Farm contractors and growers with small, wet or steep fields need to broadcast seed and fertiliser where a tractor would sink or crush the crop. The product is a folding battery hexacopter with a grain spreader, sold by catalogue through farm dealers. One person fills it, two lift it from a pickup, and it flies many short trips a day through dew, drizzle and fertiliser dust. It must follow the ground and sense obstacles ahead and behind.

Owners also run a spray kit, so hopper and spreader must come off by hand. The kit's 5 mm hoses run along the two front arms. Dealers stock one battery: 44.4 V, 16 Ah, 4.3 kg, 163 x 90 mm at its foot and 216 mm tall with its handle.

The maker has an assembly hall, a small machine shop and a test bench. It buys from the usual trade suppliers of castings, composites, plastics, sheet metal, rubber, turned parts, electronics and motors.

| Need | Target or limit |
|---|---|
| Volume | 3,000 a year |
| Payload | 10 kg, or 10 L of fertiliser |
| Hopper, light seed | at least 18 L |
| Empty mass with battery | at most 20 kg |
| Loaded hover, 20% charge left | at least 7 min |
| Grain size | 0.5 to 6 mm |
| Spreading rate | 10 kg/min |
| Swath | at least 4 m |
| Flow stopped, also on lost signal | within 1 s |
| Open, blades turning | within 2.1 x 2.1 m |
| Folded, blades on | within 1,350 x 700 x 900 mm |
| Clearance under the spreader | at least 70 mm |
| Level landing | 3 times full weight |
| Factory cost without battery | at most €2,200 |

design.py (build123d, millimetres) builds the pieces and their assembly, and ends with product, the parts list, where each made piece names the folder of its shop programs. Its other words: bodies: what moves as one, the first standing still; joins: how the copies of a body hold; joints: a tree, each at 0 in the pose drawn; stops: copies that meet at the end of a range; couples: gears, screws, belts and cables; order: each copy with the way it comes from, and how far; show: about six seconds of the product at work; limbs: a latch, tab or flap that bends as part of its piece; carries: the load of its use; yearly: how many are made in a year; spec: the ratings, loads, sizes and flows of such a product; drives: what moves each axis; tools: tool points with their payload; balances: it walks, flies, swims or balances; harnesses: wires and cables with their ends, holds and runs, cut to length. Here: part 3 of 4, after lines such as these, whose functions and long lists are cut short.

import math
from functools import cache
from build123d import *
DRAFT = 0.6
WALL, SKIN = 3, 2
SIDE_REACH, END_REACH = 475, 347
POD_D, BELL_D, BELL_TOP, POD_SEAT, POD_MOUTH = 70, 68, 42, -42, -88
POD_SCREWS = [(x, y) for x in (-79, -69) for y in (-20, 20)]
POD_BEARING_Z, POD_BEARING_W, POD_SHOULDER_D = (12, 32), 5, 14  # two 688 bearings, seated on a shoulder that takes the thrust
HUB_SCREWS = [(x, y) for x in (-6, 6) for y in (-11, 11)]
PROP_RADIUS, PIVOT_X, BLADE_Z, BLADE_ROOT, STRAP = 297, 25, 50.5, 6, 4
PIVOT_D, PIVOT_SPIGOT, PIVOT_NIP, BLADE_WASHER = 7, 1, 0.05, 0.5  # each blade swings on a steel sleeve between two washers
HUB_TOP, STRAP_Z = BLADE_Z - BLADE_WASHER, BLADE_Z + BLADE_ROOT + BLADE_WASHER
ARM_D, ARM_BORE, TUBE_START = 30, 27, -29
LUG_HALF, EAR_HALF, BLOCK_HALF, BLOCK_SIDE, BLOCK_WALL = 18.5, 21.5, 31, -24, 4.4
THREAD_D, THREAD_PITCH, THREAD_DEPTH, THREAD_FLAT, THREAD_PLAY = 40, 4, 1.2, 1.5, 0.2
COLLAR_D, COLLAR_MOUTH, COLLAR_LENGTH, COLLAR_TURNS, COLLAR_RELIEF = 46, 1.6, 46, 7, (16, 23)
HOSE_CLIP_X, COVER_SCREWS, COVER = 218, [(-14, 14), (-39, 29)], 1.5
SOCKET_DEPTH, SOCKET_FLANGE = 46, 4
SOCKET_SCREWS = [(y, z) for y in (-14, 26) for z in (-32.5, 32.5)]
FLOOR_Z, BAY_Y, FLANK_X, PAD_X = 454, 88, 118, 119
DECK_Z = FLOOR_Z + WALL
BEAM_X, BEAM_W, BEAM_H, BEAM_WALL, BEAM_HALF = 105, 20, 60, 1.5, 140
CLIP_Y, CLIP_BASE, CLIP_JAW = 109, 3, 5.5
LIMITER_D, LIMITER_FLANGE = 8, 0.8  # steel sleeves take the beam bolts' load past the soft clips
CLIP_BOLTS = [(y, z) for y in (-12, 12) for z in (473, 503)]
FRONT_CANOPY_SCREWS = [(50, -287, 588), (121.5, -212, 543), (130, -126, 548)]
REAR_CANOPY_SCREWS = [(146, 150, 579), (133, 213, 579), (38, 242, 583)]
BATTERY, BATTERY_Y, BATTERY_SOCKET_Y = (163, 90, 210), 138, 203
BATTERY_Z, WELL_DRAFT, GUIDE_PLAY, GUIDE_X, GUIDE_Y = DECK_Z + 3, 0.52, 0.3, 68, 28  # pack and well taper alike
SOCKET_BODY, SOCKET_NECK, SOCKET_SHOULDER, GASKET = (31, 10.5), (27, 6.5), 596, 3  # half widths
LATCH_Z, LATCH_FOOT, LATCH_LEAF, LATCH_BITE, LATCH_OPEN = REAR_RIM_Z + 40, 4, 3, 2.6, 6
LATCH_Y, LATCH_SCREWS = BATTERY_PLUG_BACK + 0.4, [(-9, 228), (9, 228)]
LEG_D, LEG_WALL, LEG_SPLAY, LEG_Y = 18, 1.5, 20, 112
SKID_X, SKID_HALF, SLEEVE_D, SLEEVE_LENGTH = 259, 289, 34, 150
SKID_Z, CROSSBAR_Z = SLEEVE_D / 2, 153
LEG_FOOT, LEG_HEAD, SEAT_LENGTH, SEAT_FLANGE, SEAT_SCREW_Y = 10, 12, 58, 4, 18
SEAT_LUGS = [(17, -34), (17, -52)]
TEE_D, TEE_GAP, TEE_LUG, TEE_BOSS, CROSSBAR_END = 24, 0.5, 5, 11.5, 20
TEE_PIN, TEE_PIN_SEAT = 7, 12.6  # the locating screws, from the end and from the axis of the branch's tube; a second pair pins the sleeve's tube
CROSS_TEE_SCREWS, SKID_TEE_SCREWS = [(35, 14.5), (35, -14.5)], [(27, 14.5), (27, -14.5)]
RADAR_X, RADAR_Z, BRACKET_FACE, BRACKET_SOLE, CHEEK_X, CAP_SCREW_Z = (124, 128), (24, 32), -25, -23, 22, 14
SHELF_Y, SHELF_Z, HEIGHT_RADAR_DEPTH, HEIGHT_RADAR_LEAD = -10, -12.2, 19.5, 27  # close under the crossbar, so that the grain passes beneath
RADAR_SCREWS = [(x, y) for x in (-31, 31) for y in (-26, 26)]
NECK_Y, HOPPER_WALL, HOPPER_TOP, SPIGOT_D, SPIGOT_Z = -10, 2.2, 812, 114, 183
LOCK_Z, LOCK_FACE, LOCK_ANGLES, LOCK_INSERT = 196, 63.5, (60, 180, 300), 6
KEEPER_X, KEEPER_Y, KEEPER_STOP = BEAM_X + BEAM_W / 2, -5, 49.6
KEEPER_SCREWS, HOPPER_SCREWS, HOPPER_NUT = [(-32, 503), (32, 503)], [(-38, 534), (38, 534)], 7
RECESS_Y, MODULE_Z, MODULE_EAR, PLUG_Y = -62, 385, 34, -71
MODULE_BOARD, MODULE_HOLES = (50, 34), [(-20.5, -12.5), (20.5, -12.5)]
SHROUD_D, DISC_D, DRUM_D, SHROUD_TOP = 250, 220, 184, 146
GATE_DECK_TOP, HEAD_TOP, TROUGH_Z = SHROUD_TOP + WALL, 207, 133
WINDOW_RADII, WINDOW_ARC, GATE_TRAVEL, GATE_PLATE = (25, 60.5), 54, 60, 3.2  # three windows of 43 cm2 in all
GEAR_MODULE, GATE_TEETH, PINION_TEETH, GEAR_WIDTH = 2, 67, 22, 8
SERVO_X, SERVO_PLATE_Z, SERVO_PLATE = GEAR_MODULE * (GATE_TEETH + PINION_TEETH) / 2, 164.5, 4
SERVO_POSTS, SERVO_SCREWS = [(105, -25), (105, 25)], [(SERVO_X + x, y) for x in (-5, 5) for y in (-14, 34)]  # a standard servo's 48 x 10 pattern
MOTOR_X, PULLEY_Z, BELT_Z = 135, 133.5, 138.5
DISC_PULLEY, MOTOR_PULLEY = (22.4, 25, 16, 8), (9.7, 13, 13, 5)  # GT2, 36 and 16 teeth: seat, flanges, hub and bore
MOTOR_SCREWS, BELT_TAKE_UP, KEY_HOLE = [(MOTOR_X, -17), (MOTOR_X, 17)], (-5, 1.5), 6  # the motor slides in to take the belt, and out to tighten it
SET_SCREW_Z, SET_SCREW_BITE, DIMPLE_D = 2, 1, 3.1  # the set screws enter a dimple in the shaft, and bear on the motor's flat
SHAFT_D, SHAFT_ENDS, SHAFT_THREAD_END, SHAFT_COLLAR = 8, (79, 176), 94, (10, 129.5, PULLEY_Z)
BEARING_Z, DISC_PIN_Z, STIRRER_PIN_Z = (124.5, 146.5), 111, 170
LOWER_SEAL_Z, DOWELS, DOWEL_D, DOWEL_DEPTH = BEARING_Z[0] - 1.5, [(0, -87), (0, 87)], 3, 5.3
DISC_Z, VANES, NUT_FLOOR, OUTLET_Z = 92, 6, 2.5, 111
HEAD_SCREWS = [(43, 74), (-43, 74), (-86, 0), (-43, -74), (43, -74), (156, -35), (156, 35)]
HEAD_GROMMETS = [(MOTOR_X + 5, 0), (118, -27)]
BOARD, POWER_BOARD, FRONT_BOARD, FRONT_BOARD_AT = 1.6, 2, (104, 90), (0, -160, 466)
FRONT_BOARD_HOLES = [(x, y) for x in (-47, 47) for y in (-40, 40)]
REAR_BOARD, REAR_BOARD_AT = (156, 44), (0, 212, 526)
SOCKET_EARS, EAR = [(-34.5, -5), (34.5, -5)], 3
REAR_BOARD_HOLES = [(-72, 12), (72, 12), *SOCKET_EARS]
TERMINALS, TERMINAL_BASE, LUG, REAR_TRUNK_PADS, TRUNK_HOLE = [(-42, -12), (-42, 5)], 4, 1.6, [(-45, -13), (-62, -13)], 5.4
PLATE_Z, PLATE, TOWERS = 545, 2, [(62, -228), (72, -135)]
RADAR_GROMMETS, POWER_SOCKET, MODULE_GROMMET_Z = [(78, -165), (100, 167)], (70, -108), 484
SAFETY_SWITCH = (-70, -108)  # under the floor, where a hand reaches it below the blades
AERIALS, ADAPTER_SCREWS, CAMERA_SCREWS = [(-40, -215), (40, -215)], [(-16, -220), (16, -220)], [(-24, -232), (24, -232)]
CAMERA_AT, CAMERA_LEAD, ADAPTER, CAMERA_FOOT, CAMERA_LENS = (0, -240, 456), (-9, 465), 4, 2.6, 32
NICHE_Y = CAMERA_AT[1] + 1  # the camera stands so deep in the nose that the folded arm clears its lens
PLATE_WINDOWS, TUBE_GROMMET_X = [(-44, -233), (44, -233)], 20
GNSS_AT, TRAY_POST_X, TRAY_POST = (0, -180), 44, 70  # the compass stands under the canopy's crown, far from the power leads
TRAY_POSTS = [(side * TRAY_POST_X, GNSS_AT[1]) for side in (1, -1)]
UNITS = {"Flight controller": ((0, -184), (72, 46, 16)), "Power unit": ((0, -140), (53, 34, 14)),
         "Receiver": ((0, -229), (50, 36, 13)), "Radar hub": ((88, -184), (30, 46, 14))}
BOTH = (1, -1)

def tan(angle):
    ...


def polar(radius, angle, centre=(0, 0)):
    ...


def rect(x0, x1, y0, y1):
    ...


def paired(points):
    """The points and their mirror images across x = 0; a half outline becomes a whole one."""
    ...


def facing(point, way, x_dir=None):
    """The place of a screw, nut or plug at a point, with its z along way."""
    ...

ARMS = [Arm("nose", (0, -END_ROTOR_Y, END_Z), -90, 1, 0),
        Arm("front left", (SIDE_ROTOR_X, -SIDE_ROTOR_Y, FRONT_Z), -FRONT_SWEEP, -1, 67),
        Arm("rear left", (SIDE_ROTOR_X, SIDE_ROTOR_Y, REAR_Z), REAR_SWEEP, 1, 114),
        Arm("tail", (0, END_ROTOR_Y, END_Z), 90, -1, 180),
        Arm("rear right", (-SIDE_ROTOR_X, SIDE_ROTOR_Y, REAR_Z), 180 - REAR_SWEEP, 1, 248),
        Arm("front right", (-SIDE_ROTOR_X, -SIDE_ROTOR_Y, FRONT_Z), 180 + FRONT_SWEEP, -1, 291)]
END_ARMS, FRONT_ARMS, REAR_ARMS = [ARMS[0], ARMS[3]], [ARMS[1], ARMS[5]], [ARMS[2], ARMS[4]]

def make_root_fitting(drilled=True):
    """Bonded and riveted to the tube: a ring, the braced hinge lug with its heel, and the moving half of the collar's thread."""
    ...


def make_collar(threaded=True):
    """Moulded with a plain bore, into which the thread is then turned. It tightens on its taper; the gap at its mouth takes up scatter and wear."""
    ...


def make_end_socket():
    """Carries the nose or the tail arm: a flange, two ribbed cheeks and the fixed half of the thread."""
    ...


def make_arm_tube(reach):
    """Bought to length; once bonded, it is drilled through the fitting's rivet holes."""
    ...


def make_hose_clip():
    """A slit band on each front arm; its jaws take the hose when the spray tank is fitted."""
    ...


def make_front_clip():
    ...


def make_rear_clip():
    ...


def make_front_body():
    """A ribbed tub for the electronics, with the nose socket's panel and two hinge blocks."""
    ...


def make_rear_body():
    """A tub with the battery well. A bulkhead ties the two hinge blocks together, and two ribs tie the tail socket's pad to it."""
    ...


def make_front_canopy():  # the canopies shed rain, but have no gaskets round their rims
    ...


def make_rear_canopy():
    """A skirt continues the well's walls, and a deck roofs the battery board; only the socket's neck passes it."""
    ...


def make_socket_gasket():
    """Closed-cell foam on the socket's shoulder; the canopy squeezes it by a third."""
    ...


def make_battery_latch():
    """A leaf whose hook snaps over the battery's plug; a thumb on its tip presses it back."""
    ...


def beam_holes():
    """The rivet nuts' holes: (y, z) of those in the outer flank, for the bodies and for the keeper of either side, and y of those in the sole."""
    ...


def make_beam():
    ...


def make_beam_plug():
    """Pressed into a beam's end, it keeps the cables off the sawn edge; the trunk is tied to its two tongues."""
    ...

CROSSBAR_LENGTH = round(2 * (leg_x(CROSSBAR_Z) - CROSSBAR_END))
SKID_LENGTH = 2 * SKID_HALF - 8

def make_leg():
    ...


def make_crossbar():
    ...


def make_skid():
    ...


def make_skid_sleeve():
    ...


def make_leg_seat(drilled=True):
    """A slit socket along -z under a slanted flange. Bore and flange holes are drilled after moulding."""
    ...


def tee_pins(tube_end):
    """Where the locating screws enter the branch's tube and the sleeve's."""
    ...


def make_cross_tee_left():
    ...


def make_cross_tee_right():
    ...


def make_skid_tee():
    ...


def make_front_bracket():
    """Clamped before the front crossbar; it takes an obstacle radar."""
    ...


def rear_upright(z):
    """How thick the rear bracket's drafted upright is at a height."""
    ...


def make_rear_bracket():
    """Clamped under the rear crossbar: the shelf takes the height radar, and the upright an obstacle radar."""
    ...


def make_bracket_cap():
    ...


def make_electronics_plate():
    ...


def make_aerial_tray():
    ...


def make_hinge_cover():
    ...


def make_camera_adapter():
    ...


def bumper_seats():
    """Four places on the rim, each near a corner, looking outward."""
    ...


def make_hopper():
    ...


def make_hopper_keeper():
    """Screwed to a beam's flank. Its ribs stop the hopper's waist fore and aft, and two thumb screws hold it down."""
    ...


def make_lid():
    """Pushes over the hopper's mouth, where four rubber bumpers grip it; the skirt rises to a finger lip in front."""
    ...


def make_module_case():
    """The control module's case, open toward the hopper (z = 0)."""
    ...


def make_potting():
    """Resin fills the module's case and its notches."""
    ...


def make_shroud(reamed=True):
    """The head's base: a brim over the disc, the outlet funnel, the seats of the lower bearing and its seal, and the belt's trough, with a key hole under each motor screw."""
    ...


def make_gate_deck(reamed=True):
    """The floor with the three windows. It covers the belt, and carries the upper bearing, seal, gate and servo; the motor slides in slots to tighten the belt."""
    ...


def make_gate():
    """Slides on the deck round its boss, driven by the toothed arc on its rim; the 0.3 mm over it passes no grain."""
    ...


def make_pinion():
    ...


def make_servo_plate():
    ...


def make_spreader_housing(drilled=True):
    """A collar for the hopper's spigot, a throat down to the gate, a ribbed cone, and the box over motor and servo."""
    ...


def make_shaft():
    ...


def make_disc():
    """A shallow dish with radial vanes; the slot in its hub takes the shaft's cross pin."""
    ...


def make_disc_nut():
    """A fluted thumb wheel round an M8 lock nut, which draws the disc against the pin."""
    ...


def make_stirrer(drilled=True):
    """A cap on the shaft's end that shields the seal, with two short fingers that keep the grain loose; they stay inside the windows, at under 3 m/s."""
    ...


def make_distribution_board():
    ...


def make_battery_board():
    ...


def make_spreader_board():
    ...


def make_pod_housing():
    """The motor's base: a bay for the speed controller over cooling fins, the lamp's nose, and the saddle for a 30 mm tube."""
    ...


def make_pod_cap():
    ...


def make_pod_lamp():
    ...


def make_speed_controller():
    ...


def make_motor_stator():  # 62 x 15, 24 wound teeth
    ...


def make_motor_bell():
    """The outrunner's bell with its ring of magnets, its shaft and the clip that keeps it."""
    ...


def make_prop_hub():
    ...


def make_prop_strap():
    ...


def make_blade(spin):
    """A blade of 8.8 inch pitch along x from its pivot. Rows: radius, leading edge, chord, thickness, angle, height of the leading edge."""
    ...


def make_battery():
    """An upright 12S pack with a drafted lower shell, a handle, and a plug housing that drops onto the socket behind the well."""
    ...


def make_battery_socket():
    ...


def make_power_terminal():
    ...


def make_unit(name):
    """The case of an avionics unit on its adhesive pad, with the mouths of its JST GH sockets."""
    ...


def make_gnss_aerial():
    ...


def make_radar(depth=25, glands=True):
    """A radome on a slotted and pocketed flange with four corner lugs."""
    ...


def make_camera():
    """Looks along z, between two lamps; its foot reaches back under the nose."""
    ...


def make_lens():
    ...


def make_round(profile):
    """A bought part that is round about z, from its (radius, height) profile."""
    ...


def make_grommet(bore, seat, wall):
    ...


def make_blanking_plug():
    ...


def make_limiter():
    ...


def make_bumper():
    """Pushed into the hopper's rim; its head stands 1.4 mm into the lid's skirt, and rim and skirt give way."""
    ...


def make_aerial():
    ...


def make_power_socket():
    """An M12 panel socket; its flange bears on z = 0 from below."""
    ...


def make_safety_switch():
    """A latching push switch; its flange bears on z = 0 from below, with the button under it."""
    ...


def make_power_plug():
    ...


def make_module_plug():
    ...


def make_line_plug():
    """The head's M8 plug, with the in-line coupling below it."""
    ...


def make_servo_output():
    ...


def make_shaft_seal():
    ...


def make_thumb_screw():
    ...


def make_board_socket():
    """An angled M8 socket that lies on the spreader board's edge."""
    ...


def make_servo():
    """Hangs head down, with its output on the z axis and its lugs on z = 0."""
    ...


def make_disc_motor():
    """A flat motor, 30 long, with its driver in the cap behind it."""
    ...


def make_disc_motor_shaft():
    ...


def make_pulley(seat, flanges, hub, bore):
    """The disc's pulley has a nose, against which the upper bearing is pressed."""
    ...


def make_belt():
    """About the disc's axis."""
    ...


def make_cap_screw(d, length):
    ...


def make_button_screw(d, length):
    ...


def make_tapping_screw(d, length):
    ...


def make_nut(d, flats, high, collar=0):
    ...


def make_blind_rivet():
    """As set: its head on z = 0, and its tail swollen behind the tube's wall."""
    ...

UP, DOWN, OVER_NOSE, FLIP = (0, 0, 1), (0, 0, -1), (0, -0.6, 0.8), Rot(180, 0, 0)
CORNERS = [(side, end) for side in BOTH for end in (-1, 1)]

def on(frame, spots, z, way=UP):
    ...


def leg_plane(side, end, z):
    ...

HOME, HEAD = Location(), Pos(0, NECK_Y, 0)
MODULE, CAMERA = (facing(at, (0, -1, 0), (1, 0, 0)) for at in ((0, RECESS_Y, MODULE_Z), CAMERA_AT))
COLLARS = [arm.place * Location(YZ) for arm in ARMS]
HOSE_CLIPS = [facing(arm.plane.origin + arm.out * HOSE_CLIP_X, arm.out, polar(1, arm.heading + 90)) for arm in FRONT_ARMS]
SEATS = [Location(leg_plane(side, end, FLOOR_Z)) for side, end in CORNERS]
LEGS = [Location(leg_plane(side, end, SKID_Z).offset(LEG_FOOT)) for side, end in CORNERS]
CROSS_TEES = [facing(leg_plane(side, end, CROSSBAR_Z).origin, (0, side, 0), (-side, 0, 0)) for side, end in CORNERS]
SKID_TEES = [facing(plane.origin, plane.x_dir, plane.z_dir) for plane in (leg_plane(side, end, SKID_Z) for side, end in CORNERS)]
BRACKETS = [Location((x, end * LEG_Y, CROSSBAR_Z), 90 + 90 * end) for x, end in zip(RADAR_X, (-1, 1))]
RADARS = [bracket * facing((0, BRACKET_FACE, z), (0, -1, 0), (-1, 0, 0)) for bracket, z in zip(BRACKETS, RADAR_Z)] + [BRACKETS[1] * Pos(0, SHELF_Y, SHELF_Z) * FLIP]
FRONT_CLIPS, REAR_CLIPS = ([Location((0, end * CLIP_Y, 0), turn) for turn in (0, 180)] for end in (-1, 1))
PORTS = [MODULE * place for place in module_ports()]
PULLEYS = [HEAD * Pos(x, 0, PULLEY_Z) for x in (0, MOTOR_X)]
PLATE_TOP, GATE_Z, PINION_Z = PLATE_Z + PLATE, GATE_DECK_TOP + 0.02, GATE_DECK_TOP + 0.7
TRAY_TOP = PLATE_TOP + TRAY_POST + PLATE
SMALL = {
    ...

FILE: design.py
    "Socket screw": [arm.place * facing((SOCKET_FLANGE - SOCKET_DEPTH, y, z), (1, 0, 0)) for arm in END_ARMS for y, z in SOCKET_SCREWS],
    "Limiter": [facing((side * (PAD_X + CLIP_BASE), end * CLIP_Y + y, z), (side, 0, 0)) for side, end in CORNERS for y, z in CLIP_BOLTS],
    "Seat screw": [facing((side * BEAM_X, y, FLOOR_Z - SEAT_FLANGE), DOWN) for side in BOTH for y in beam_holes()[1]],
    "Leg screw": [seat * facing((x, 4 * side * end, z), (0, side * end, 0)) for seat, (side, end) in zip(SEATS, CORNERS) for x, z in SEAT_LUGS],
    "Clamp screw": [tee * half * Pos(*screws[0], TEE_LUG) for tees, screws in ((CROSS_TEES, CROSS_TEE_SCREWS), (SKID_TEES, SKID_TEE_SCREWS)) for tee in tees for half in (HOME, FLIP)],
    "Hose clip screw": [clip * facing((4.5, -21.5, 0), (1, 0, 0)) for clip in HOSE_CLIPS],
    "Skid sleeve": [facing((side * SKID_X, end * (SKID_HALF - SLEEVE_LENGTH), SKID_Z), (0, end, 0)) for side, end in CORNERS],
    "Tee screw": [tee * half * Pos(*pin, TEE_PIN_SEAT) for tees, end in ((CROSS_TEES, CROSSBAR_END), (SKID_TEES, LEG_FOOT)) for tee in tees for half in (HOME, FLIP) for pin in tee_pins(end)],
    "Bracket cap": [bracket * facing((side * CHEEK_X, 0, 0), way, (1, 0, 0)) for bracket, way in zip(BRACKETS, ((0, 1, 0), UP)) for side in BOTH],
    "Radar screw": on(RADARS[0], RADAR_SCREWS, -WALL, DOWN) + [RADARS[1] * facing((x, y, -rear_upright(RADAR_Z[1] - y)), DOWN) for x, y in RADAR_SCREWS] + on(RADARS[2], RADAR_SCREWS, -WALL, DOWN),
    "Beam plug": [facing((side * BEAM_X, end * BEAM_HALF, DECK_Z + BEAM_H / 2), (0, end, 0), (-end, 0, 0)) for side, end in CORNERS],
    "Keeper screw": [facing((side * (KEEPER_X + WALL), KEEPER_Y + y, z), (side, 0, 0)) for side in BOTH for y, z in KEEPER_SCREWS],
    "Hopper screw": [facing((side * (KEEPER_X + WALL), KEEPER_Y + y, z), (side, 0, 0)) for side in BOTH for y, z in HOPPER_SCREWS],
    "Latch screw": on(HOME, LATCH_SCREWS, LATCH_Z + LATCH_FOOT),
    "Power terminal": on(Pos(FRONT_BOARD_AT), TERMINALS, POWER_BOARD),
    "Terminal nut": on(Pos(FRONT_BOARD_AT), TERMINALS, POWER_BOARD + TERMINAL_BASE + LUG),
    "Tray post": on(HOME, TRAY_POSTS, PLATE_TOP),
    "Tray screw": on(HOME, TRAY_POSTS, PLATE_Z, DOWN) + on(HOME, TRAY_POSTS, TRAY_TOP),
    "Dowel": on(HEAD, DOWELS, SHROUD_TOP - DOWEL_DEPTH),
    "Blanking plug": on(HEAD, MOTOR_SCREWS, TROUGH_Z - 2.5),
    "Canopy screw": [Pos(p) for p in paired(FRONT_CANOPY_SCREWS) + paired(REAR_CANOPY_SCREWS)],
    "Cover screw": [Pos(arm.plane.from_local_coords(spot) + (0, 0, BLOCK_HALF + COVER)) for arm in FRONT_ARMS for spot in COVER_SCREWS],
    "Board screw": on(Pos(FRONT_BOARD_AT), FRONT_BOARD_HOLES, POWER_BOARD) + on(Pos(REAR_BOARD_AT), REAR_BOARD_HOLES[:2], POWER_BOARD),
    "Ear screw": on(Pos(REAR_BOARD_AT), SOCKET_EARS, POWER_BOARD + EAR),
    "Plate screw": on(HOME, paired(TOWERS), PLATE_TOP),
    "Adapter screw": on(HOME, ADAPTER_SCREWS, FLOOR_Z - ADAPTER, DOWN),
    "Camera screw": on(HOME, CAMERA_SCREWS, FLOOR_Z - ADAPTER - CAMERA_FOOT, DOWN),
    "Aerial": on(HOME, AERIALS, FLOOR_Z, DOWN),
    "Body grommet": [*on(HOME, RADAR_GROMMETS[1:], FLOOR_Z), facing((0, -BAY_Y - 0.7, MODULE_GROMMET_Z), (0, -1, 0))],
    "Lead grommet": [*on(HOME, RADAR_GROMMETS[:1], FLOOR_Z), facing((CAMERA_LEAD[0], NICHE_Y, CAMERA_LEAD[1]), (0, 1, 0))],
    "Tube grommet": [arm.place * facing((TUBE_GROMMET_X, 0, 0), (-1, 0, 0)) for arm in ARMS],
    "Head grommet": on(HEAD, HEAD_GROMMETS, HEAD_TOP - 4.5),
    "Bumper": [Location(seat) for seat in bumper_seats()],
    "Module screw": on(MODULE, [(-MODULE_EAR, 0), (MODULE_EAR, 0)], 2.5),
    "Module board screw": on(MODULE, MODULE_HOLES, 3, DOWN),
    "Module plug": [port * Pos(0, 0, 0.5) for port in PORTS[:4]],
    "Head screw": on(HEAD, HEAD_SCREWS, GATE_DECK_TOP + 2.5),
    "Motor screw": on(HEAD, MOTOR_SCREWS, SHROUD_TOP, DOWN),
    "Servo screw": on(HEAD, SERVO_SCREWS, SERVO_PLATE_Z + SERVO_PLATE + 2.5),
    "Post screw": on(HEAD, SERVO_POSTS, SERVO_PLATE_Z + SERVO_PLATE),
    "Pinion screw": on(HEAD, [(SERVO_X, 0)], PINION_Z + 2.5, DOWN),
    "Set screw": [pulley * facing((x, 0, SET_SCREW_Z), (-1, 0, 0)) for pulley, x in zip(PULLEYS, (-8, -7))],
    "Disc lock nut": [HEAD * Pos(0, 0, DISC_Z - NUT_FLOOR) * FLIP],
    "Cross pin": [HEAD * facing((0, -7, z), (0, 1, 0)) for z in (DISC_PIN_Z, STIRRER_PIN_Z)],
    "Thumb screw": [HEAD * facing((*polar(LOCK_FACE, angle), LOCK_Z), (*polar(1, angle), 0)) for angle in LOCK_ANGLES],
}
SMALL["Cap screw"] = [p for cap in SMALL["Bracket cap"] for p in on(cap, [(0, -CAP_SCREW_Z), (0, CAP_SCREW_Z)], 4)]
SMALL["Hopper nut"] = [p * Pos(0, 0, -WALL - 0.05) for p in SMALL["Hopper screw"]]
SMALL["Beam bolt"] = [p * Pos(0, 0, LIMITER_FLANGE) for p in SMALL["Limiter"]]
SMALL["Lock insert"] = SMALL["Thumb screw"]
SMALL["Insert"] = [p * Pos(0, 0, -SKIN) for p in SMALL["Canopy screw"]] + on(HOME, LATCH_SCREWS, LATCH_Z)
SMALL["Rivet nut"] = [p * Pos(0, 0, -SEAT_FLANGE - WALL) for p in SMALL["Seat screw"]] + [p * Pos(0, 0, -2.5) for p in SMALL["Module screw"]]
SMALL["Rivet nut"] += [facing((side * KEEPER_X, y, DECK_Z + z), (side, 0, 0)) for side in BOTH for y, z in beam_holes()[0][:-2]]
for nut, screw, grip in (("Hinge nut", "Hinge bolt", 2 * EAR_HALF), ("Leg nut", "Leg screw", 8), ("Hose clip nut", "Hose clip screw", 9),
                         ("Socket nut", "Socket screw", SOCKET_FLANGE + 4)):
    SMALL[nut] = [p * Pos(0, 0, -grip) * FLIP for p in SMALL[screw]]


def drafted_wall(place):
    """How much thicker than 4 mm the drafted nose or tail wall is under a socket's nut."""
    y, z = place.position.Y, place.position.Z
    return (z - FLOOR_Z) * tan(DRAFT) if y < 0 else (z - 536) * tan(0.66)


SMALL["Socket nut"] = [p * Pos(0, 0, -drafted_wall(p)) for p in SMALL["Socket nut"]]


def copies(piece, places):
    return [place * piece for place in places]


if __name__ == "__main__":
    assembly = Compound(children=[
        HOME * make_front_body(),  # Front body-1
        HOME * make_rear_body(),  # Rear body-1
        *copies(make_beam(), [Location((side * BEAM_X, 0, DECK_Z), 90 - 90 * side) for side in BOTH]),  # Beam
        *copies(make_beam_plug(), SMALL["Beam plug"]),  # Beam plug
        HOME * make_front_canopy(),  # Front canopy-1
        HOME * make_rear_canopy(),  # Rear canopy-1
        *copies(make_front_clip(), FRONT_CLIPS),  # Front clip
        *copies(make_rear_clip(), REAR_CLIPS),  # Rear clip
        *copies(make_hinge_cover(), [Pos(0, 0, BLOCK_HALF + COVER * (arm.rotor.X < 0)) * arm.place for arm in FRONT_ARMS]),  # Hinge cover
        *copies(make_end_socket(), [arm.place for arm in END_ARMS]),  # End socket
        *copies(make_root_fitting(), [arm.place for arm in ARMS]),  # Root fitting
        *copies(make_collar(), COLLARS),  # Collar
        *copies(make_arm_tube(SIDE_REACH), [arm.place for arm in ARMS if arm.at_side]),  # Side tube
        *copies(make_arm_tube(END_REACH), [arm.place for arm in END_ARMS]),  # End tube
        *copies(make_round(rect(3.9, ARM_BORE / 2 + 0.5, -4, 4)), SMALL["Tube grommet"]),  # Tube grommet
        *copies(make_hose_clip(), HOSE_CLIPS),  # Hose clip
        *copies(make_pod_housing(), [arm.pod for arm in ARMS]),  # Pod housing
        *copies(make_pod_cap(), [arm.pod for arm in ARMS]),  # Pod cap
        *copies(make_pod_lamp(), [arm.pod for arm in ARMS]),  # Pod lamp
        *copies(make_speed_controller(), [arm.pod for arm in ARMS]),  # Speed controller
        *copies(make_motor_stator(), [arm.pod for arm in ARMS]),  # Motor stator
        *copies(make_round(rect(4, 8, 0, POD_BEARING_W)), [arm.pod * Pos(0, 0, z) for arm in ARMS for z in POD_BEARING_Z]),  # Motor bearing
        *copies(make_motor_bell(), [arm.hub for arm in ARMS]),  # Motor bell
        *copies(make_prop_hub(), [arm.hub for arm in ARMS]),  # Prop hub
        *copies(make_prop_strap(), [arm.hub for arm in ARMS]),  # Prop strap
        *copies(make_blade(1), [place for arm in ARMS[::2] for place in arm.blades]),  # Blade CCW
        *copies(make_blade(-1), [place for arm in ARMS[1::2] for place in arm.blades]),  # Blade CW
        *copies(make_round(rect(2.05, PIVOT_D / 2, 0, STRAP_Z - HUB_TOP + 2 * PIVOT_SPIGOT)), SMALL["Blade sleeve"]),  # Blade sleeve
        *copies(make_round(rect(PIVOT_D / 2 + 0.05, 7, 0, BLADE_WASHER)), SMALL["Blade washer"]),  # Blade washer

        *copies(make_leg_seat(), SEATS),  # Leg seat
        *copies(make_leg(), LEGS),  # Leg
        *copies(make_crossbar(), [facing((-CROSSBAR_LENGTH / 2, end * LEG_Y, CROSSBAR_Z), (1, 0, 0), (0, 1, 0)) for end in (-1, 1)]),  # Crossbar
        *copies(make_skid(), [facing((side * SKID_X, -SKID_LENGTH / 2, SKID_Z), (0, 1, 0), leg_plane(side, 1, SKID_Z).x_dir) for side in BOTH]),  # Skid
        *copies(make_cross_tee_left(), CROSS_TEES),  # Cross tee left
        *copies(make_cross_tee_right(), [place * FLIP for place in CROSS_TEES]),  # Cross tee right
        *copies(make_skid_tee(), [place * turn for place in SKID_TEES for turn in (HOME, FLIP)]),  # Skid tee
        *copies(make_skid_sleeve(), SMALL["Skid sleeve"]),  # Skid sleeve
        BRACKETS[0] * make_front_bracket(),  # Front bracket-1
        BRACKETS[1] * make_rear_bracket(),  # Rear bracket-1
        *copies(make_bracket_cap(), SMALL["Bracket cap"]),  # Bracket cap
        *copies(make_radar(), RADARS[:2]),  # Radar
        RADARS[2] * make_radar(HEIGHT_RADAR_DEPTH, glands=False),  # Height radar-1
        Pos(0, 0, FLOOR_Z - ADAPTER) * make_camera_adapter(),  # Camera adapter-1
        CAMERA * make_camera(),  # Camera-1
        CAMERA * Pos(0, 0, CAMERA_LENS) * make_lens(),  # Camera lens-1
        *copies(make_lens(), [CAMERA * Pos(side * 33, 0, 25) for side in BOTH]),  # Camera lamp
        Pos(FRONT_BOARD_AT) * make_distribution_board(),  # Distribution board-1
        Pos(REAR_BOARD_AT) * make_battery_board(),  # Battery board-1
        Pos(0, BATTERY_SOCKET_Y, REAR_BOARD_AT[2] + POWER_BOARD) * make_battery_socket(),  # Battery socket-1
        Pos(0, BATTERY_Y, BATTERY_Z) * make_battery(),  # Battery-1
        Pos(0, BATTERY_SOCKET_Y, SOCKET_SHOULDER) * make_socket_gasket(),  # Socket gasket-1
        HOME * make_battery_latch(),  # Battery latch-1
        *copies(make_power_terminal(), SMALL["Power terminal"]),  # Power terminal
        Pos(0, 0, PLATE_Z) * make_electronics_plate(),  # Electronics plate-1
        Pos(*UNITS["Flight controller"][0], PLATE_TOP) * make_unit("Flight controller"),  # Flight controller-1
        Pos(*UNITS["Power unit"][0], PLATE_TOP) * make_unit("Power unit"),  # Power unit-1
        Pos(*UNITS["Receiver"][0], PLATE_TOP) * make_unit("Receiver"),  # Receiver-1
        Pos(*UNITS["Radar hub"][0], PLATE_TOP) * make_unit("Radar hub"),  # Radar hub-1
        *copies(make_nut(3, 5.5, TRAY_POST), SMALL["Tray post"]),  # Tray post
        Pos(*GNSS_AT, TRAY_TOP - PLATE) * make_aerial_tray(),  # Aerial tray-1
        Pos(*GNSS_AT, TRAY_TOP) * make_gnss_aerial(),  # GNSS aerial-1
        *copies(make_aerial(), SMALL["Aerial"]),  # Aerial
        *copies(make_grommet(9, 18, WALL), SMALL["Body grommet"]),  # Body grommet
        *copies(make_grommet(4.5, 10, WALL), SMALL["Lead grommet"]),  # Lead grommet
        Pos(*POWER_SOCKET, FLOOR_Z) * make_power_socket(),  # Power socket-1
        Pos(*SAFETY_SWITCH, FLOOR_Z) * make_safety_switch(),  # Safety switch-1
        *copies(make_nut(12, 15, 3), [Pos(*spot, DECK_Z) for spot in (POWER_SOCKET, SAFETY_SWITCH)]),  # Panel nut
        facing((*POWER_SOCKET, FLOOR_Z - 3), DOWN) * make_power_plug(),  # Power plug-1
        HOME * make_hopper(),  # Hopper-1
        *copies(make_hopper_keeper(), [Location((0, KEEPER_Y, 0), turn) for turn in (0, 180)]),  # Hopper keeper
        HOME * make_lid(),  # Lid-1
        *copies(make_bumper(), SMALL["Bumper"]),  # Bumper
        MODULE * make_potting(),  # Potting-1
        MODULE * make_module_case(),  # Module case-1
        MODULE * Pos(0, 0, 3) * make_spreader_board(),  # Spreader board-1
        *copies(make_board_socket(), PORTS),  # Module socket
        *copies(make_module_plug(), SMALL["Module plug"]),  # Module plug
        PORTS[4] * Pos(0, 0, 0.5) * make_line_plug(),  # Line plug-1
        HEAD * make_shroud(),  # Shroud-1
        HEAD * make_gate_deck(),  # Gate deck-1
        HEAD * make_spreader_housing(),  # Spreader housing-1
        *copies(make_grommet(6, 10, 2.5), SMALL["Head grommet"]),  # Head grommet
        HEAD * Pos(0, 0, GATE_Z) * make_gate(),  # Gate-1
        HEAD * Pos(SERVO_X, 0, PINION_Z) * make_pinion(),  # Pinion-1
        HEAD * Pos(0, 0, SERVO_PLATE_Z) * make_servo_plate(),  # Servo plate-1
        HEAD * Pos(SERVO_X, 0, SERVO_PLATE_Z + SERVO_PLATE) * make_servo(),  # Servo-1
        HEAD * Pos(SERVO_X, 0, PINION_Z + 4.5) * make_servo_output(),  # Servo output-1
        HEAD * Pos(MOTOR_X, 0, GATE_DECK_TOP) * make_disc_motor(),  # Disc motor-1
        HEAD * Pos(MOTOR_X, 0, GATE_DECK_TOP) * make_disc_motor_shaft(),  # Disc motor shaft-1
        PULLEYS[0] * make_pulley(*DISC_PULLEY),  # Pulley-1
        PULLEYS[1] * make_pulley(*MOTOR_PULLEY),  # Motor pulley-1
        HEAD * Pos(0, 0, BELT_Z) * make_belt(),  # Belt-1
        HEAD * make_shaft(),  # Shaft-1
        *copies(make_round(rect(5.4, 8, 0, 5)), [HEAD * Pos(0, 0, z) for z in BEARING_Z]),  # Bearing outer
        *copies(make_round(rect(4, 5.3, 0, 5)), [HEAD * Pos(0, 0, z) for z in BEARING_Z]),  # Bearing inner
        *copies(make_shaft_seal(), [HEAD * Pos(0, 0, BEARING_Z[1] + 6.5), HEAD * Pos(0, 0, LOWER_SEAL_Z) * FLIP]),  # Shaft seal
        *copies(make_round(rect(0, DOWEL_D / 2, 0, 8)), SMALL["Dowel"]),  # Dowel
        *copies(make_blanking_plug(), SMALL["Blanking plug"]),  # Blanking plug
        HEAD * make_disc(),  # Disc-1
        HEAD * Pos(0, 0, DISC_Z) * make_disc_nut(),  # Disc nut-1
        *copies(make_nut(SHAFT_D, 13, 6.8, 2.4), SMALL["Disc lock nut"]),  # Disc lock nut
        HEAD * make_stirrer(),  # Stirrer-1
        *copies(make_round(rect(0, 1.5, 0, 14)), SMALL["Cross pin"]),  # Cross pin
        *copies(make_round(rect(0, 1.5, -5, 0)), SMALL["Set screw"]),  # Set screw
        *copies(make_thumb_screw(), SMALL["Thumb screw"]),  # Thumb screw
        *copies(make_round(rect(2.5, LOCK_INSERT / 2, -5.8, 0)), SMALL["Lock insert"]),  # Lock insert
        *copies(make_round(rect(1.5, 2, -5, 0)), SMALL["Insert"]),  # Insert
        *copies(make_round(rect(2, 3, -8, 0)), SMALL["Rivet nut"]),  # Rivet nut
        *copies(make_blind_rivet(), SMALL["Arm rivet"]),  # Arm rivet
        *copies(make_cap_screw(6, 50), SMALL["Hinge bolt"]),  # Hinge bolt
        *copies(make_nut(6, 10, 5.2, 1.8), SMALL["Hinge nut"]),  # Hinge nut
        *copies(make_cap_screw(3, 12), SMALL["Pod screw"]),  # Pod screw
        *copies(make_cap_screw(3, 8), SMALL["Hub screw"]),  # Hub screw
        *copies(make_button_screw(4, 18), SMALL["Blade bolt"]),  # Blade bolt
        *copies(make_cap_screw(4, 14), SMALL["Socket screw"]),  # Socket screw
        *copies(make_nut(4, 7, 3.2, 1.8), SMALL["Socket nut"]),  # Socket nut
        *copies(make_limiter(), SMALL["Limiter"]),  # Limiter
        *copies(make_cap_screw(4, 16), SMALL["Beam bolt"]),  # Beam bolt
        *copies(make_button_screw(4, 10), SMALL["Keeper screw"]),  # Keeper screw
        *copies(make_thumb_screw(), SMALL["Hopper screw"]),  # Hopper screw
        *copies(make_round(rect(2.5, HOPPER_NUT / 2, -10, 0)), SMALL["Hopper nut"]),  # Hopper nut
        *copies(make_button_screw(3, 8), SMALL["Latch screw"]),  # Latch screw
        *copies(make_button_screw(3, 8), SMALL["Tray screw"]),  # Tray screw
        *copies(make_nut(5, 8, 4.7, 1.8), SMALL["Terminal nut"]),  # Terminal nut
        *copies(make_tapping_screw(2.9, 9.5), SMALL["Tee screw"]),  # Tee screw
        *copies(make_cap_screw(4, 16), SMALL["Seat screw"]),  # Seat screw
        *copies(make_cap_screw(4, 12), SMALL["Leg screw"]),  # Leg screw
        *copies(make_nut(4, 7, 3.2), SMALL["Leg nut"]),  # Leg nut
        *copies(make_tapping_screw(3.5, 16), SMALL["Clamp screw"]),  # Clamp screw
        *copies(make_cap_screw(3, 12), SMALL["Hose clip screw"]),  # Hose clip screw
        *copies(make_nut(3, 5.5, 2.4), SMALL["Hose clip nut"]),  # Hose clip nut
        *copies(make_tapping_screw(2.9, 13), SMALL["Cap screw"]),  # Cap screw
        *copies(make_cap_screw(3, 8), SMALL["Radar screw"]),  # Radar screw
        *copies(make_button_screw(3, 8), SMALL["Canopy screw"]),  # Canopy screw
        *copies(make_tapping_screw(2.9, 9.5), SMALL["Cover screw"]),  # Cover screw
        *copies(make_tapping_screw(2.9, 9.5), SMALL["Board screw"]),  # Board screw
        *copies(make_tapping_screw(2.9, 13), SMALL["Ear screw"]),  # Ear screw
        *copies(make_tapping_screw(2.9, 9.5), SMALL["Plate screw"]),  # Plate screw
        *copies(make_tapping_screw(2.9, 13), SMALL["Adapter screw"]),  # Adapter screw
        *copies(make_cap_screw(3, 6), SMALL["Camera screw"]),  # Camera screw
        *copies(make_button_screw(4, 10), SMALL["Module screw"]),  # Module screw
        *copies(make_tapping_screw(2.2, 6.5), SMALL["Module board screw"]),  # Module board screw
        *copies(make_tapping_screw(2.9, 13), SMALL["Head screw"]),  # Head screw
        *copies(make_cap_screw(3, 8), SMALL["Motor screw"]),  # Motor screw
        *copies(make_cap_screw(3, 6), SMALL["Servo screw"]),  # Servo screw
        *copies(make_tapping_screw(2.9, 13), SMALL["Post screw"]),  # Post screw
        *copies(make_button_screw(3, 8), SMALL["Pinion screw"]),  # Pinion screw
    ])


# ---------------------------------------------------------------- pieces
# Machine screws without a lock nut are set with medium threadlocker, except those of the canopies.
FASTENERS = {
    "ISO10511 M4": ["Socket nut"],
    "ISO7040 M5": ["Terminal nut"],
    "ISO7040 M6": ["Hinge nut"],
    "ISO7040 M8": ["Disc lock nut"],
    "ISO2338 3x8": ["Dowel"],
    "ISO4032 M3": ["Hose clip nut"],
    "ISO4032 M4": ["Leg nut"],
    "ISO4762 M3x12": ["Pod screw", "Hose clip screw"],
    "ISO4762 M3x6": ["Camera screw", "Servo screw"],
    "ISO4762 M3x8": ["Hub screw", "Radar screw", "Motor screw"],
    "ISO4762 M4x12": ["Leg screw"],
    "ISO4762 M4x14": ["Socket screw"],
    "ISO4762 M4x16": ["Seat screw", "Beam bolt"],
    "ISO4762 M6x50": ["Hinge bolt"],
    "ISO7380 M3x8": ["Canopy screw", "Pinion screw", "Latch screw", "Tray screw"],
    "ISO7380 M4x10": ["Module screw", "Keeper screw"],
    "ISO7380 M4x18": ["Blade bolt"],
    "TAPPING 2.2x6.5": ["Module board screw"],
    "TAPPING 2.9x13": ["Cap screw", "Head screw", "Adapter screw", "Post screw", "Ear screw"],
    "TAPPING 2.9x9.5": ["Cover screw", "Board screw", "Plate screw", "Tee screw"],
    "TAPPING 3.5x16": ["Clamp screw"],
}
NYLON, ALLOY, BLACK, DARK, ORANGE = "PA6-GF30", "aluminium 6061-T6", "#262626 plastic", "#303030 paint", "#f47a28 plastic"
ROTOR_UNIT = "brushless motor 6215, 180 rpm/V 44 V 900 W (2400 W for 10 s), in a pod with 80 A speed controller for 30 mm tube"
PROP_CLAMP = "folding propeller clamp for 23 inch blades"
CAMERA_UNIT = "FPV camera with two lamps, 12 to 60 V 6 W"
SERVO_UNIT = "sealed servo 7.4 V 2.5 N m, 270 degrees"
DISC_DRIVE = "flat brushless motor 42 mm with driver, sealed, 24 to 60 V 50 W, 2700 rpm"
CLIP_HARDNESS = "64 Shore D"  # of the parking clips' TPU


def made(material, finish, *names):
    return {name: {"folder": name.lower().replace(" ", "_"), "material": material, "finish": finish} for name in names}


def bought(what, grams, finish=BLACK, material="ABS"):
    return {"bought": what, "grams": grams, "finish": finish, "material": material}


def thread(d, pitch, start, end, male=False):
    return {"male": male, "d": d, "pitch": pitch, "from": list(start), "to": list(end)}


def tapped(d, spots, mouth, floor):
    return [thread(d, {3: 0.5, 4: 0.7}[d], (*spot, mouth), (*spot, floor)) for spot in spots]


PIECES = {
    **made(NYLON, BLACK, "Front body", "Rear body", "End socket", "Root fitting", "Collar", "Leg seat", "Cross tee left", "Cross tee right", "Skid tee", "Front bracket",
           "Rear bracket", "Bracket cap", "Module case", "Shroud", "Gate deck", "Spreader housing", "Disc", "Disc nut", "Stirrer", "Hopper keeper"),
    **made("PA6", BLACK, "Hose clip"),
    **made("TPU", BLACK, "Front clip", "Rear clip", "Beam plug"),
    **made("acetal (POM)", BLACK, "Battery latch"),
    **made("PC-ABS", ORANGE, "Front canopy", "Rear canopy"),
    **made("foam", "black rubber", "Skid sleeve", "Socket gasket"),
    **made("ASA", BLACK, "Hinge cover"),
    **made("HDPE", "#e9e9e9 plastic", "Hopper"),
    **made("PP", BLACK, "Lid"),
    **made("acetal (POM)", "white plastic", "Gate", "Pinion"),
    **made(ALLOY, "#2a2a2a anodised", "Beam", "Leg", "Crossbar", "Skid"),
    **made("aluminium 5052-H32", "aluminium", "Electronics plate", "Aerial tray", "Camera adapter", "Servo plate"),
    **made("stainless steel 303", "stainless steel", "Shaft"),
    **made("FR4", "green plastic", "Distribution board", "Battery board", "Spreader board"),
    **{name: {"bought": size, "finish": "stainless steel"} for size, names in FASTENERS.items() for name in names},
    "Side tube": bought("carbon fibre tube 30 x 27 x 462", 96, "#343434 plastic", "carbon fibre"),
    "End tube": bought("carbon fibre tube 30 x 27 x 334", 70, "#343434 plastic", "carbon fibre"),
    "Pod housing": bought(ROTOR_UNIT, 215, DARK, ALLOY),
    "Pod cap": bought("tube clamp cap of the motor pod", 13, DARK, ALLOY),
    "Pod lamp": bought(ROTOR_UNIT, 4, "#555555 plastic", "PC"),
    "Speed controller": bought(ROTOR_UNIT, 55, "green plastic", "FR4"),
    "Motor stator": bought(ROTOR_UNIT, 190, "copper", "copper"),
    "Motor bearing": bought(ROTOR_UNIT, 4, "steel", "steel"),
    "Motor bell": bought(ROTOR_UNIT, 105, DARK, ALLOY),
    "Prop hub": bought(PROP_CLAMP + ", hub", 16, DARK, ALLOY),
    "Prop strap": bought(PROP_CLAMP + ", top strap", 9, DARK, ALLOY),
    "Blade CCW": bought("folding propeller blade 23 x 8.8 CCW, carbon-filled nylon", 33, "#484848 plastic", NYLON),
    "Blade CW": bought("folding propeller blade 23 x 8.8 CW, carbon-filled nylon", 33, "#484848 plastic", NYLON),
    "Blade sleeve": bought("ground spacer sleeve 7 x 4.1 x 9", 1.8, "stainless steel", "stainless steel 304"),
    "Blade washer": bought("thrust washer 14 x 7.1 x 0.5", 0.1, "white plastic", "PTFE"),
    "Radar": bought("24 GHz radar, CAN, 12 V 2 W", 105),
    "Height radar": bought("24 GHz terrain radar, CAN, 12 V 2 W", 95),
    "Camera": bought(CAMERA_UNIT, 75),
    "Camera lens": bought(CAMERA_UNIT, 1, "#b070b0 plastic", "glass"),
    "Camera lamp": bought(CAMERA_UNIT, 1, "#d8d090 plastic", "PC"),
    "Battery": bought("lithium polymer battery 12S 44.4 V 16 Ah with protection (BMS), thermistor, fuse, power switch and floating plug", 4300, "#505050 plastic"),
    "Battery socket": bought("anti-spark blade socket 60 V 220 A (350 A for 10 s), board mounting", 110, material="PBT-GF30 V0"),
    "Power terminal": bought("board power terminal with M5 stud, 85 A", 6, "tin", "brass"),
    "Tray post": bought("hexagon spacer M3 x 70, tapped at both ends", 4, "aluminium", ALLOY),
    "Flight controller": bought("flight controller with inertial unit and barometer, 5 V 3 W", 87, DARK, ALLOY),
    "Power unit": bought("power management unit with fuse, 12 to 60 V in, 5 V and 12 V out, reports the supply voltage by CAN", 41, DARK, ALLOY),
    "Receiver": bought("2.4 GHz radio and video receiver, 5 V 2 W", 30, "#3a4458 plastic"),
    "Radar hub": bought("CAN hub with 12 V outlets", 25),
    "GNSS aerial": bought("GNSS aerial with compass, 5 V 0.5 W", 35),
    "Aerial": bought("2.4 GHz stub aerial with rubber foot and lead", 6, "black rubber", "TPE"),
    "Body grommet": bought("split grommet 9 x 18 x 3", 2, "black rubber", "rubber EPDM"),
    "Lead grommet": bought("split grommet 4.5 x 10 x 3", 0.6, "black rubber", "rubber EPDM"),
    "Blanking plug": bought("blind grommet for a 6 mm hole", 0.2, "black rubber", "rubber EPDM"),
    "Tube grommet": bought("split sponge grommet 8 x 28 x 8", 1, "black rubber", "foam"),
    "Head grommet": bought("grommet 6 x 10 x 2.5", 1, "black rubber", "rubber EPDM"),
    "Power socket": bought("M12 panel socket, 2 poles, 60 V 12 A", 12, material="PA6"),
    "Safety switch": bought("sealed latching push switch M12, with lead", 12, ORANGE, "PA6"),
    "Panel nut": bought("panel nut M12 x 1", 2, "nickel", "brass"),
    "Power plug": bought("M12 cable plug, 2 poles, 60 V 12 A", 14, material="PA6"),
    "Module socket": bought("M8 angled board socket, 60 V 4 A", 3, "nickel", "brass"),
    "Module plug": bought("M8 cable plug, 4 poles, 60 V 4 A", 5, material="PA6"),
    "Line plug": bought("M8 cable plug with in-line coupling, 4 poles, 30 V 4 A", 10, material="PA6"),
    "Servo": bought(SERVO_UNIT, 62),
    "Servo output": bought(SERVO_UNIT, 1.8, "steel", "steel"),
    "Disc motor": bought(DISC_DRIVE, 210, "steel", "steel"),
    "Disc motor shaft": bought(DISC_DRIVE, 4, "steel", "steel"),
    "Pulley": bought("timing pulley GT2, 36 teeth, bore 8", 9, "aluminium", ALLOY),
    "Motor pulley": bought("timing pulley GT2, 16 teeth, bore 5", 3, "aluminium", ALLOY),
    "Belt": bought("timing belt GT2 322-2GT-6", 3, "black rubber", "rubber CR"),
    "Shaft seal": bought("radial shaft seal 8 x 16 x 4", 1, "black rubber", "rubber NBR"),
    **{f"Bearing {ring}": {"bought": "BEARING 688", "finish": "stainless steel"} for ring in ("outer", "inner")},  # stainless, with two seals (2RS)
    "Cross pin": bought("slotted spring pin ISO 8752 3 x 14", 0.5, "stainless steel", "stainless steel 304"),  # drawn solid, at its fitted size
    "Set screw": {"bought": "ISO4026 M3x5", "finish": "stainless steel"},
    "Insert": {"bought": "INSERT M3x5"},
    **{name: bought("knurled thumb screw M5 x 12 with nylon locking patch", 7, DARK, "stainless steel 304") for name in ("Thumb screw", "Hopper screw")},
    "Hopper nut": bought("closed blind rivet nut M5 for plastics", 2, "stainless steel", "stainless steel 304"),
    "Limiter": bought("flanged compression limiter M4, 8 x 3", 1.2, "blackened steel", "stainless steel 304"),
    "Bumper": bought("push-in stem bumper 13 x 3 for a 9 mm hole", 0.8, "black rubber", "rubber EPDM"),
    "Potting": bought("polyurethane potting resin", 22, "black rubber", "TPU"),
    "Lock insert": {"bought": "INSERT M5x5.8"},
    "Arm rivet": bought("blind rivet ISO 15983 3.2 x 8", 0.6, "stainless steel", "stainless steel 304"),
    "Rivet nut": bought("flush blind rivet nut M4", 1, "stainless steel", "stainless steel 304"),
}
THREADS = {
    "Pod housing": tapped(3, POD_SCREWS, -0.5, -8),
    "Motor bell": tapped(3, HUB_SCREWS, BELL_TOP, 37.3),
    "Prop hub": tapped(4, [(-PIVOT_X, 0), (PIVOT_X, 0)], HUB_TOP - PIVOT_SPIGOT, BELL_TOP),
    "Radar": tapped(3, RADAR_SCREWS, 0, 7),
    "Height radar": tapped(3, RADAR_SCREWS, 0, 7),
    "Tray post": tapped(3, [(0, 0)], 0, 10) + tapped(3, [(0, 0)], TRAY_POST, TRAY_POST - 10),
    "Hopper nut": [thread(5, 0.8, (0, 0, 0), (0, 0, -10))],
    "Hopper screw": [thread(5, 0.8, (0, 0, 0), (0, 0, -12), male=True)],
    "Power terminal": [thread(5, 0.8, (0, 0, TERMINAL_BASE), (0, 0, TERMINAL_BASE + 9), male=True)],
    "Motor pulley": [thread(3, 0.5, (-6.5, 0, SET_SCREW_Z), (-2.5, 0, SET_SCREW_Z))],
    "Camera adapter": tapped(3, CAMERA_SCREWS, 0, ADAPTER),
    "Servo plate": tapped(3, SERVO_SCREWS, SERVO_PLATE, 0),
    "Servo output": tapped(3, [(0, 0)], 0, 7.5),
    "Disc motor": tapped(3, [(0, y) for _, y in MOTOR_SCREWS], 0, 7),
    "Rivet nut": tapped(4, [(0, 0)], 0, -8),
    "Pulley": [thread(3, 0.5, (-8, 0, SET_SCREW_Z), (-4, 0, SET_SCREW_Z))],
    "Thumb screw": [thread(5, 0.8, (0, 0, 0), (0, 0, -12), male=True)],
    "Shaft": [thread(SHAFT_D, 1.25, (0, 0, SHAFT_ENDS[0]), (0, 0, SHAFT_THREAD_END), male=True)],
    "Power socket": [thread(12, 1, (0, 0, 0), (0, 0, 9), male=True), thread(12, 1, (0, 0, -3), (0, 0, -11), male=True)],
    "Safety switch": [thread(12, 1, (0, 0, 0), (0, 0, 12), male=True)],
    "Panel nut": [thread(12, 1, (0, 0, 0), (0, 0, 3))],
    "Power plug": [thread(12, 1, (0, 0, 0), (0, 0, 8))],
    "Module socket": [thread(8, 1, (0, 0, 0.5), (0, 0, 6), male=True)],
    "Module plug": [thread(8, 1, (0, 0, 0), (0, 0, 5.5))],
    "Line plug": [thread(8, 1, (0, 0, 0), (0, 0, 5.5))],
}
for name, threads in THREADS.items():
    PIECES[name]["threads"] = threads


# ---------------------------------------------------------------- bodies, joins and joints
def named(name, *numbers):
    return [f"{name}-{n}" for n in numbers]


def batch(n, size):
    """The numbers of the n-th set of so many copies."""
    return range(size * (n - 1) + 1, size * n + 1)


TUBES = ["End tube-1", "Side tube-1", "Side tube-2", "End tube-2", "Side tube-3", "Side tube-4"]
MOUNTS = ["End socket-1", "Front body-1", "Rear body-1", "End socket-2", "Rear body-1", "Front body-1"]
PARKS = ["End socket-1", "Rear clip-1", "Front clip-1", "End socket-2", "Front clip-2", "Rear clip-2"]
BLADES = [named("Blade CCW" if arm.spin > 0 else "Blade CW", *batch(k // 2 + 1, 2)) for k, arm in enumerate(ARMS)]
BLADE_FOLD, BLADE_STOP = 80, 97


def stowed(arm):
    """Collar off, hub across the arm, and both blades swung outward: the arm is ready to fold."""
    return {f"{arm.name} collar": 360 * COLLAR_TURNS, f"{arm.name} rotor": (arm.heading + 90 - arm.clock + 180) % 360 - 180,
            f"{arm.name} blade 1": -BLADE_FOLD, f"{arm.name} blade 2": BLADE_FOLD}


BODIES = {
    "frame": ["Front body-1"], "lid": ["Lid-1"], "battery": ["Battery-1"], "gate": ["Gate-1"],
    "gate pinion": ["Pinion-1", "Servo output-1", "Pinion screw-1"],
    "disc": ["Shaft-1", "Disc-1", "Disc nut-1", "Disc lock nut-1", "Stirrer-1", "Pulley-1", "Set screw-1", *named("Cross pin", 1, 2), *named("Bearing inner", 1, 2)],
    "disc motor": ["Disc motor shaft-1", "Motor pulley-1", "Set screw-2"],
}
JOINTS = [
    {"name": "gate servo", "type": "hinge", "on": "frame", "moves": "gate pinion", "at": [SERVO_X, NECK_Y, PINION_Z + GEAR_WIDTH], "axis": DOWN, "range": [0, GATE_TRAVEL * GATE_TEETH / PINION_TEETH]},
    {"name": "gate", "type": "hinge", "on": "frame", "moves": "gate", "at": [0, NECK_Y, GATE_Z], "axis": UP, "range": [0, GATE_TRAVEL]},
    {"name": "disc motor", "type": "hinge", "on": "frame", "moves": "disc motor", "at": [MOTOR_X, NECK_Y, GATE_DECK_TOP], "axis": UP},
    {"name": "disc", "type": "hinge", "on": "frame", "moves": "disc", "at": [0, NECK_Y, BELT_Z], "axis": UP},
    {"name": "lid", "type": "slide", "on": "frame", "moves": "lid", "at": [0, NECK_Y, HOPPER_TOP], "axis": UP, "range": [0, 60], "loose": True},
    {"name": "battery", "type": "slide", "on": "frame", "moves": "battery", "at": [0, BATTERY_Y, BATTERY_Z], "axis": UP, "range": [0, 170], "comes_out": True,
     "after": {"battery latch": LATCH_OPEN}, "holds_by": "hand"},  # latched when home; unlatched, it is lifted out by its handle, and drops home if let go
]
LATCH_ROOT = LATCH_Z + LATCH_FOOT + 2
LIMBS = [{"name": "battery latch", "of": "Battery latch-1", "box": [[-16, 210, LATCH_ROOT], [16, 226, 675]], "at": [0, LATCH_Y + LATCH_LEAF / 2, LATCH_ROOT], "axis": [-1, 0, 0], "range": [0, LATCH_OPEN]}]
DRIVES = [
    {"joint": "gate servo", "by": ["Servo-1", "Servo output-1"], "rated": 0.8, "peak": 2.5, "speed": 400},
    {"joint": "disc motor", "by": ["Disc motor-1", "Disc motor shaft-1"], "rated": 0.13, "peak": 0.39, "speed": 16200},  # 0.29 N m at the disc throws 11 kg a minute at 1200 rpm
]
JOINS = [
    # The inserts are knurled and set with heat
    *([f"Insert-{n}", "Front body-1" if n <= 6 else "Rear body-1", "press"] for n in batch(1, 12)),
    *([f"Insert-{n}", "Rear canopy-1", "press"] for n in (13, 14)),
    *([f"Lock insert-{n}", "Spreader housing-1", "press"] for n in batch(1, 3)),
    # The rivet nuts are upset behind the wall; their rim and bulge are not drawn
    *([f"Rivet nut-{n}", host, "crimp"] for n, host in enumerate(["Beam-1"] * 4 + ["Beam-2"] * 4 + ["Hopper-1"] * 2 + ["Beam-1"] * 10 + ["Beam-2"] * 10, 1)),
    *([f"Hopper nut-{n}", "Hopper-1", "crimp"] for n in batch(1, 4)),
    *([f"Beam plug-{n}", f"Beam-{(n + 1) // 2}", "press"] for n in batch(1, 4)),
    *([f"Power terminal-{n}", "Distribution board-1", "solder"] for n in (1, 2)),
    *([f"{name}-{n}", host, how] for n in (1, 2) for name, host, how in (("Dowel", "Shroud-1", "press"), ("Blanking plug", "Shroud-1", "snap"), ("Lead grommet", "Front body-1", "snap"))),
    *([f"{name}-1", "Electronics plate-1", "glue"] for name in UNITS), ["GNSS aerial-1", "Aerial tray-1", "glue"],  # adhesive foam pads
    *([f"Module socket-{n}", "Spreader board-1", "solder"] for n in batch(1, 5)),
    *([f"{name}-{n}", "Shaft-1", "press"] for n in (1, 2) for name in ("Cross pin", "Bearing inner")),  # the shaft is ground to k5, and drawn at 8
    *([f"Head grommet-{n}", "Spreader housing-1", "snap"] for n in (1, 2)),
    *([f"Bumper-{n}", "Hopper-1", "snap"] for n in batch(1, 4)),
    ["Potting-1", "Module case-1", "glue"],
    *([f"Body grommet-{n}", f"{host} body-1", "snap"] for n, host in enumerate(("Rear", "Front"), 1)),
    *([part, "Camera-1", "glue"] for part in ("Camera lens-1", "Camera lamp-1", "Camera lamp-2")),
    ["Aerial-1", "Front body-1", "snap"], ["Aerial-2", "Front body-1", "snap"], ["Battery socket-1", "Battery board-1", "solder"], ["Hopper-1", "Beam-1", "rests"], ["Hopper-1", "Beam-2", "rests"],
    ["Shaft seal-1", "Gate deck-1", "press"], ["Shaft seal-2", "Shroud-1", "press"],
    *([f"Bracket cap-{n}", f"Crossbar-{(n + 1) // 2}", "clamp"] for n in batch(1, 4)),
]
for n, (side, end) in enumerate(CORNERS, 1):
    JOINS += [[f"Leg seat-{n}", f"Leg-{n}", "clamp"], [f"Skid sleeve-{n}", f"Skid-{1 + (side < 0)}", "press"]]
    JOINS += [[f"Cross tee {hand}-{n}", tube, "clamp"] for hand in ("left", "right") for tube in (f"Leg-{n}", f"Crossbar-{1 + (end > 0)}")]
    JOINS += [[tee, tube, "clamp"] for tee in named("Skid tee", *batch(n, 2)) for tube in (f"Leg-{n}", f"Skid-{1 + (side < 0)}")]

STOPS, POD_PARTS = [{"joint": "battery", "at": 0, "between": ["Battery-1", "Rear body-1"]}], []
for n, (arm, tube, mount, park, blades) in enumerate(zip(ARMS, TUBES, MOUNTS, PARKS, BLADES), 1):
    a = arm.name
    POD_PARTS.append([f"{name}-{n}" for name in ("Pod housing", "Pod lamp", "Speed controller", "Motor stator")] + named("Motor bearing", *batch(n, 2)))
    BODIES[f"{a} arm"] = [tube, f"Root fitting-{n}", *named("Arm rivet", *batch(n, 2)), f"Tube grommet-{n}", f"Pod cap-{n}", *POD_PARTS[-1], *named("Pod screw", *batch(n, 4))]
    BODIES[f"{a} collar"] = [f"Collar-{n}"]
    BODIES[f"{a} rotor"] = [f"Motor bell-{n}", f"Prop hub-{n}", f"Prop strap-{n}", *named("Hub screw", *batch(n, 4)), *named("Blade bolt", *batch(n, 2)),
                            *named("Blade sleeve", *batch(n, 2)), *named("Blade washer", *batch(n, 4))]
    JOINS += [[f"Root fitting-{n}", tube, "glue"], [f"Tube grommet-{n}", tube, "press"], [f"Pod cap-{n}", tube, "clamp"]]
    JOINS += [[rivet, host, "crimp"] for rivet in named("Arm rivet", *batch(n, 2)) for host in (f"Root fitting-{n}", tube)]
    # The pod comes assembled, with its controller potted and its lamp sealed in
    JOINS += [[part, f"Pod housing-{n}", "glue" if "lamp" in part or "controller" in part else "press"] for part in POD_PARTS[-1][1:]]
    ready = stowed(arm) if arm.at_side else {f"{a} collar": 360 * COLLAR_TURNS}
    if arm in FRONT_ARMS:
        k = FRONT_ARMS.index(arm)
        BODIES[f"{a} arm"] += [f"{name}-{k + 1}" for name in ("Hose clip", "Hose clip screw", "Hose clip nut")]
        JOINS.append([f"Hose clip-{k + 1}", tube, "clamp"])
        ready.update({**stowed(REAR_ARMS[k]), f"{REAR_ARMS[k].name} fold": REAR_ARMS[k].fold})
    JOINTS += [
        {"name": f"{a} fold", "type": "hinge", "on": "frame", "moves": f"{a} arm", "at": arm.hinge, "axis": arm.plane.z_dir, "range": [0, arm.fold], "after": ready, "holds_by": [f"Collar-{n}", mount]},
        {"name": f"{a} collar", "type": "screw", "on": f"{a} arm", "moves": f"{a} collar", "at": arm.plane.origin, "axis": arm.out, "pitch": THREAD_PITCH, "range": [0, 360 * COLLAR_TURNS], "comes_out": True},
        {"name": f"{a} rotor", "type": "hinge", "on": f"{a} arm", "moves": f"{a} rotor", "at": arm.rotor + (0, 0, 25), "axis": UP},
    ]
    for k, (blade, place) in enumerate(zip(blades, arm.blades), 1):
        BODIES[f"{a} blade {k}"] = [blade]
        JOINTS.append({"name": f"{a} blade {k}", "type": "hinge", "on": f"{a} rotor", "moves": f"{a} blade {k}", "at": place.position, "axis": UP, "range": [-BLADE_STOP, BLADE_STOP], "holds_by": [blade, f"Blade washer-{4 * n - 2 + k}"]})
    STOPS += [{"joint": f"{a} fold", "at": 0, "between": [tube, mount]}, {"joint": f"{a} fold", "at": arm.fold, "between": [tube if arm.at_side else f"Root fitting-{n}", park]}]
    DRIVES.append({"joint": f"{a} rotor", "by": [f"Motor stator-{n}", f"Motor bell-{n}"], "rated": 1.3, "peak": 3, "speed": 39000})


# ---------------------------------------------------------------- order of assembly
def put(names, way=None, travel=80):
    step = {"put": [names] if isinstance(names, str) else names}
    return step if way is None else {**step, "from": list(way), "travel": travel}


def way_of(place, sign=1):
    return Plane(place).z_dir * sign


def fit(*names, only=None, travel=18):
    """Puts small parts in along their own axes."""
    return [put(f"{name}-{n}", way_of(place), travel) for name in names for n, place in enumerate(SMALL[name], 1) if not only or n in only]


def group(name, steps, way, travel):
    return [{"group": name, "steps": steps}, put("@" + name, way, travel)]


ORDER = [put("Front body-1"), *fit("Insert", only=batch(1, 6)), *fit("Body grommet", only=[2]), *fit("Lead grommet", travel=8), *fit("Aerial"), put("Power socket-1", DOWN), put("Panel nut-1", UP, 20),
         put("Safety switch-1", DOWN), put("Panel nut-2", UP, 20)]
for n in (1, 2):
    ORDER += group(f"beam {n}", [put(f"Beam-{n}"), *fit("Rivet nut", only=[*batch(n, 4), *batch(n + 1, 10)]), *fit("Beam plug", only=batch(n, 2))], (0, 1, 0), 80)
ORDER += [put("Rear body-1", (0, 1, 0)), *fit("Insert", only=batch(2, 6)), *fit("Body grommet", only=[1]),
          put(["Front clip-1", "Rear clip-1"], (1, 0, 0)), put(["Front clip-2", "Rear clip-2"], (-1, 0, 0)),
          *fit("Limiter", "Beam bolt"), put("Hopper keeper-1", (1, 0, 0)), put("Hopper keeper-2", (-1, 0, 0)), *fit("Keeper screw"), put(named("Leg seat", 1, 2, 3, 4), DOWN), *fit("Seat screw")]
ORDER += [put(f"Leg-{n}", way_of(place, -1)) for n, place in enumerate(LEGS, 1)] + fit("Leg screw", "Leg nut")
for n, (place, (side, end)) in enumerate(zip(CROSS_TEES, CORNERS), 1):
    ORDER += [put(f"Cross tee {'left' if side > 0 else 'right'}-{n}", (0, 1, 0), 30), put(f"Skid tee-{2 * n}", way_of(SKID_TEES[n - 1], -1), 30)]
ORDER += [put(named("Crossbar", 1, 2), (0, -1, 0), 30), put("Skid-1", way_of(SKID_TEES[0])), put("Skid-2", way_of(SKID_TEES[2]))]
for n, (side, end) in enumerate(CORNERS, 1):
    ORDER += [put(f"Cross tee {'right' if side > 0 else 'left'}-{n}", (0, -1, 0), 30), put(f"Skid tee-{2 * n - 1}", way_of(SKID_TEES[n - 1]), 30)]
ORDER += [*fit("Tee screw", "Clamp screw", travel=100), *fit("Skid sleeve", travel=160)]

for n, (arm, tube, mount) in enumerate(zip(ARMS, TUBES, MOUNTS), 1):
    steps = [*group(f"{arm.name} tube", [put(tube), put(f"Root fitting-{n}", -arm.out), *fit("Arm rivet", only=batch(n, 2))], arm.plane.y_dir, 45),
             *fit("Hinge bolt", only=[n], travel=52), *fit("Hinge nut", only=[n]), {**put(f"Collar-{n}", arm.out, arm.reach), "lead": THREAD_PITCH, "at": list(arm.plane.origin)}]
    if arm in FRONT_ARMS:
        k = FRONT_ARMS.index(arm) + 1
        steps += [put(f"Hose clip-{k}", arm.out, 260), *fit("Hose clip screw", "Hose clip nut", only=[k])]
    if arm in END_ARMS:
        screws = batch(END_ARMS.index(arm) + 1, 4)
        steps = group(f"{arm.name} arm", [put(mount), *steps], arm.out, 80) + fit("Socket screw", only=screws, travel=30)
        steps[2:2] = [put(f"Socket nut-{k}", (-math.copysign(1, SMALL["Socket nut"][k - 1].position.X), 0, 0), 25) for k in screws]
    ORDER += steps
ORDER += [*group("distribution board", [put("Distribution board-1"), *fit("Power terminal")], UP, 150),
          *group("battery board", [put("Battery board-1"), put("Battery socket-1", UP)], UP, 80), *fit("Board screw", "Ear screw", "Terminal nut"), put("Socket gasket-1", UP)]
for n, arm in enumerate(ARMS, 1):
    ORDER += [put(f"Tube grommet-{n}", arm.out, arm.reach), put(POD_PARTS[n - 1] + [f"Motor bell-{n}"], arm.out), put(f"Pod cap-{n}", UP), *fit("Pod screw", only=batch(n, 4))]
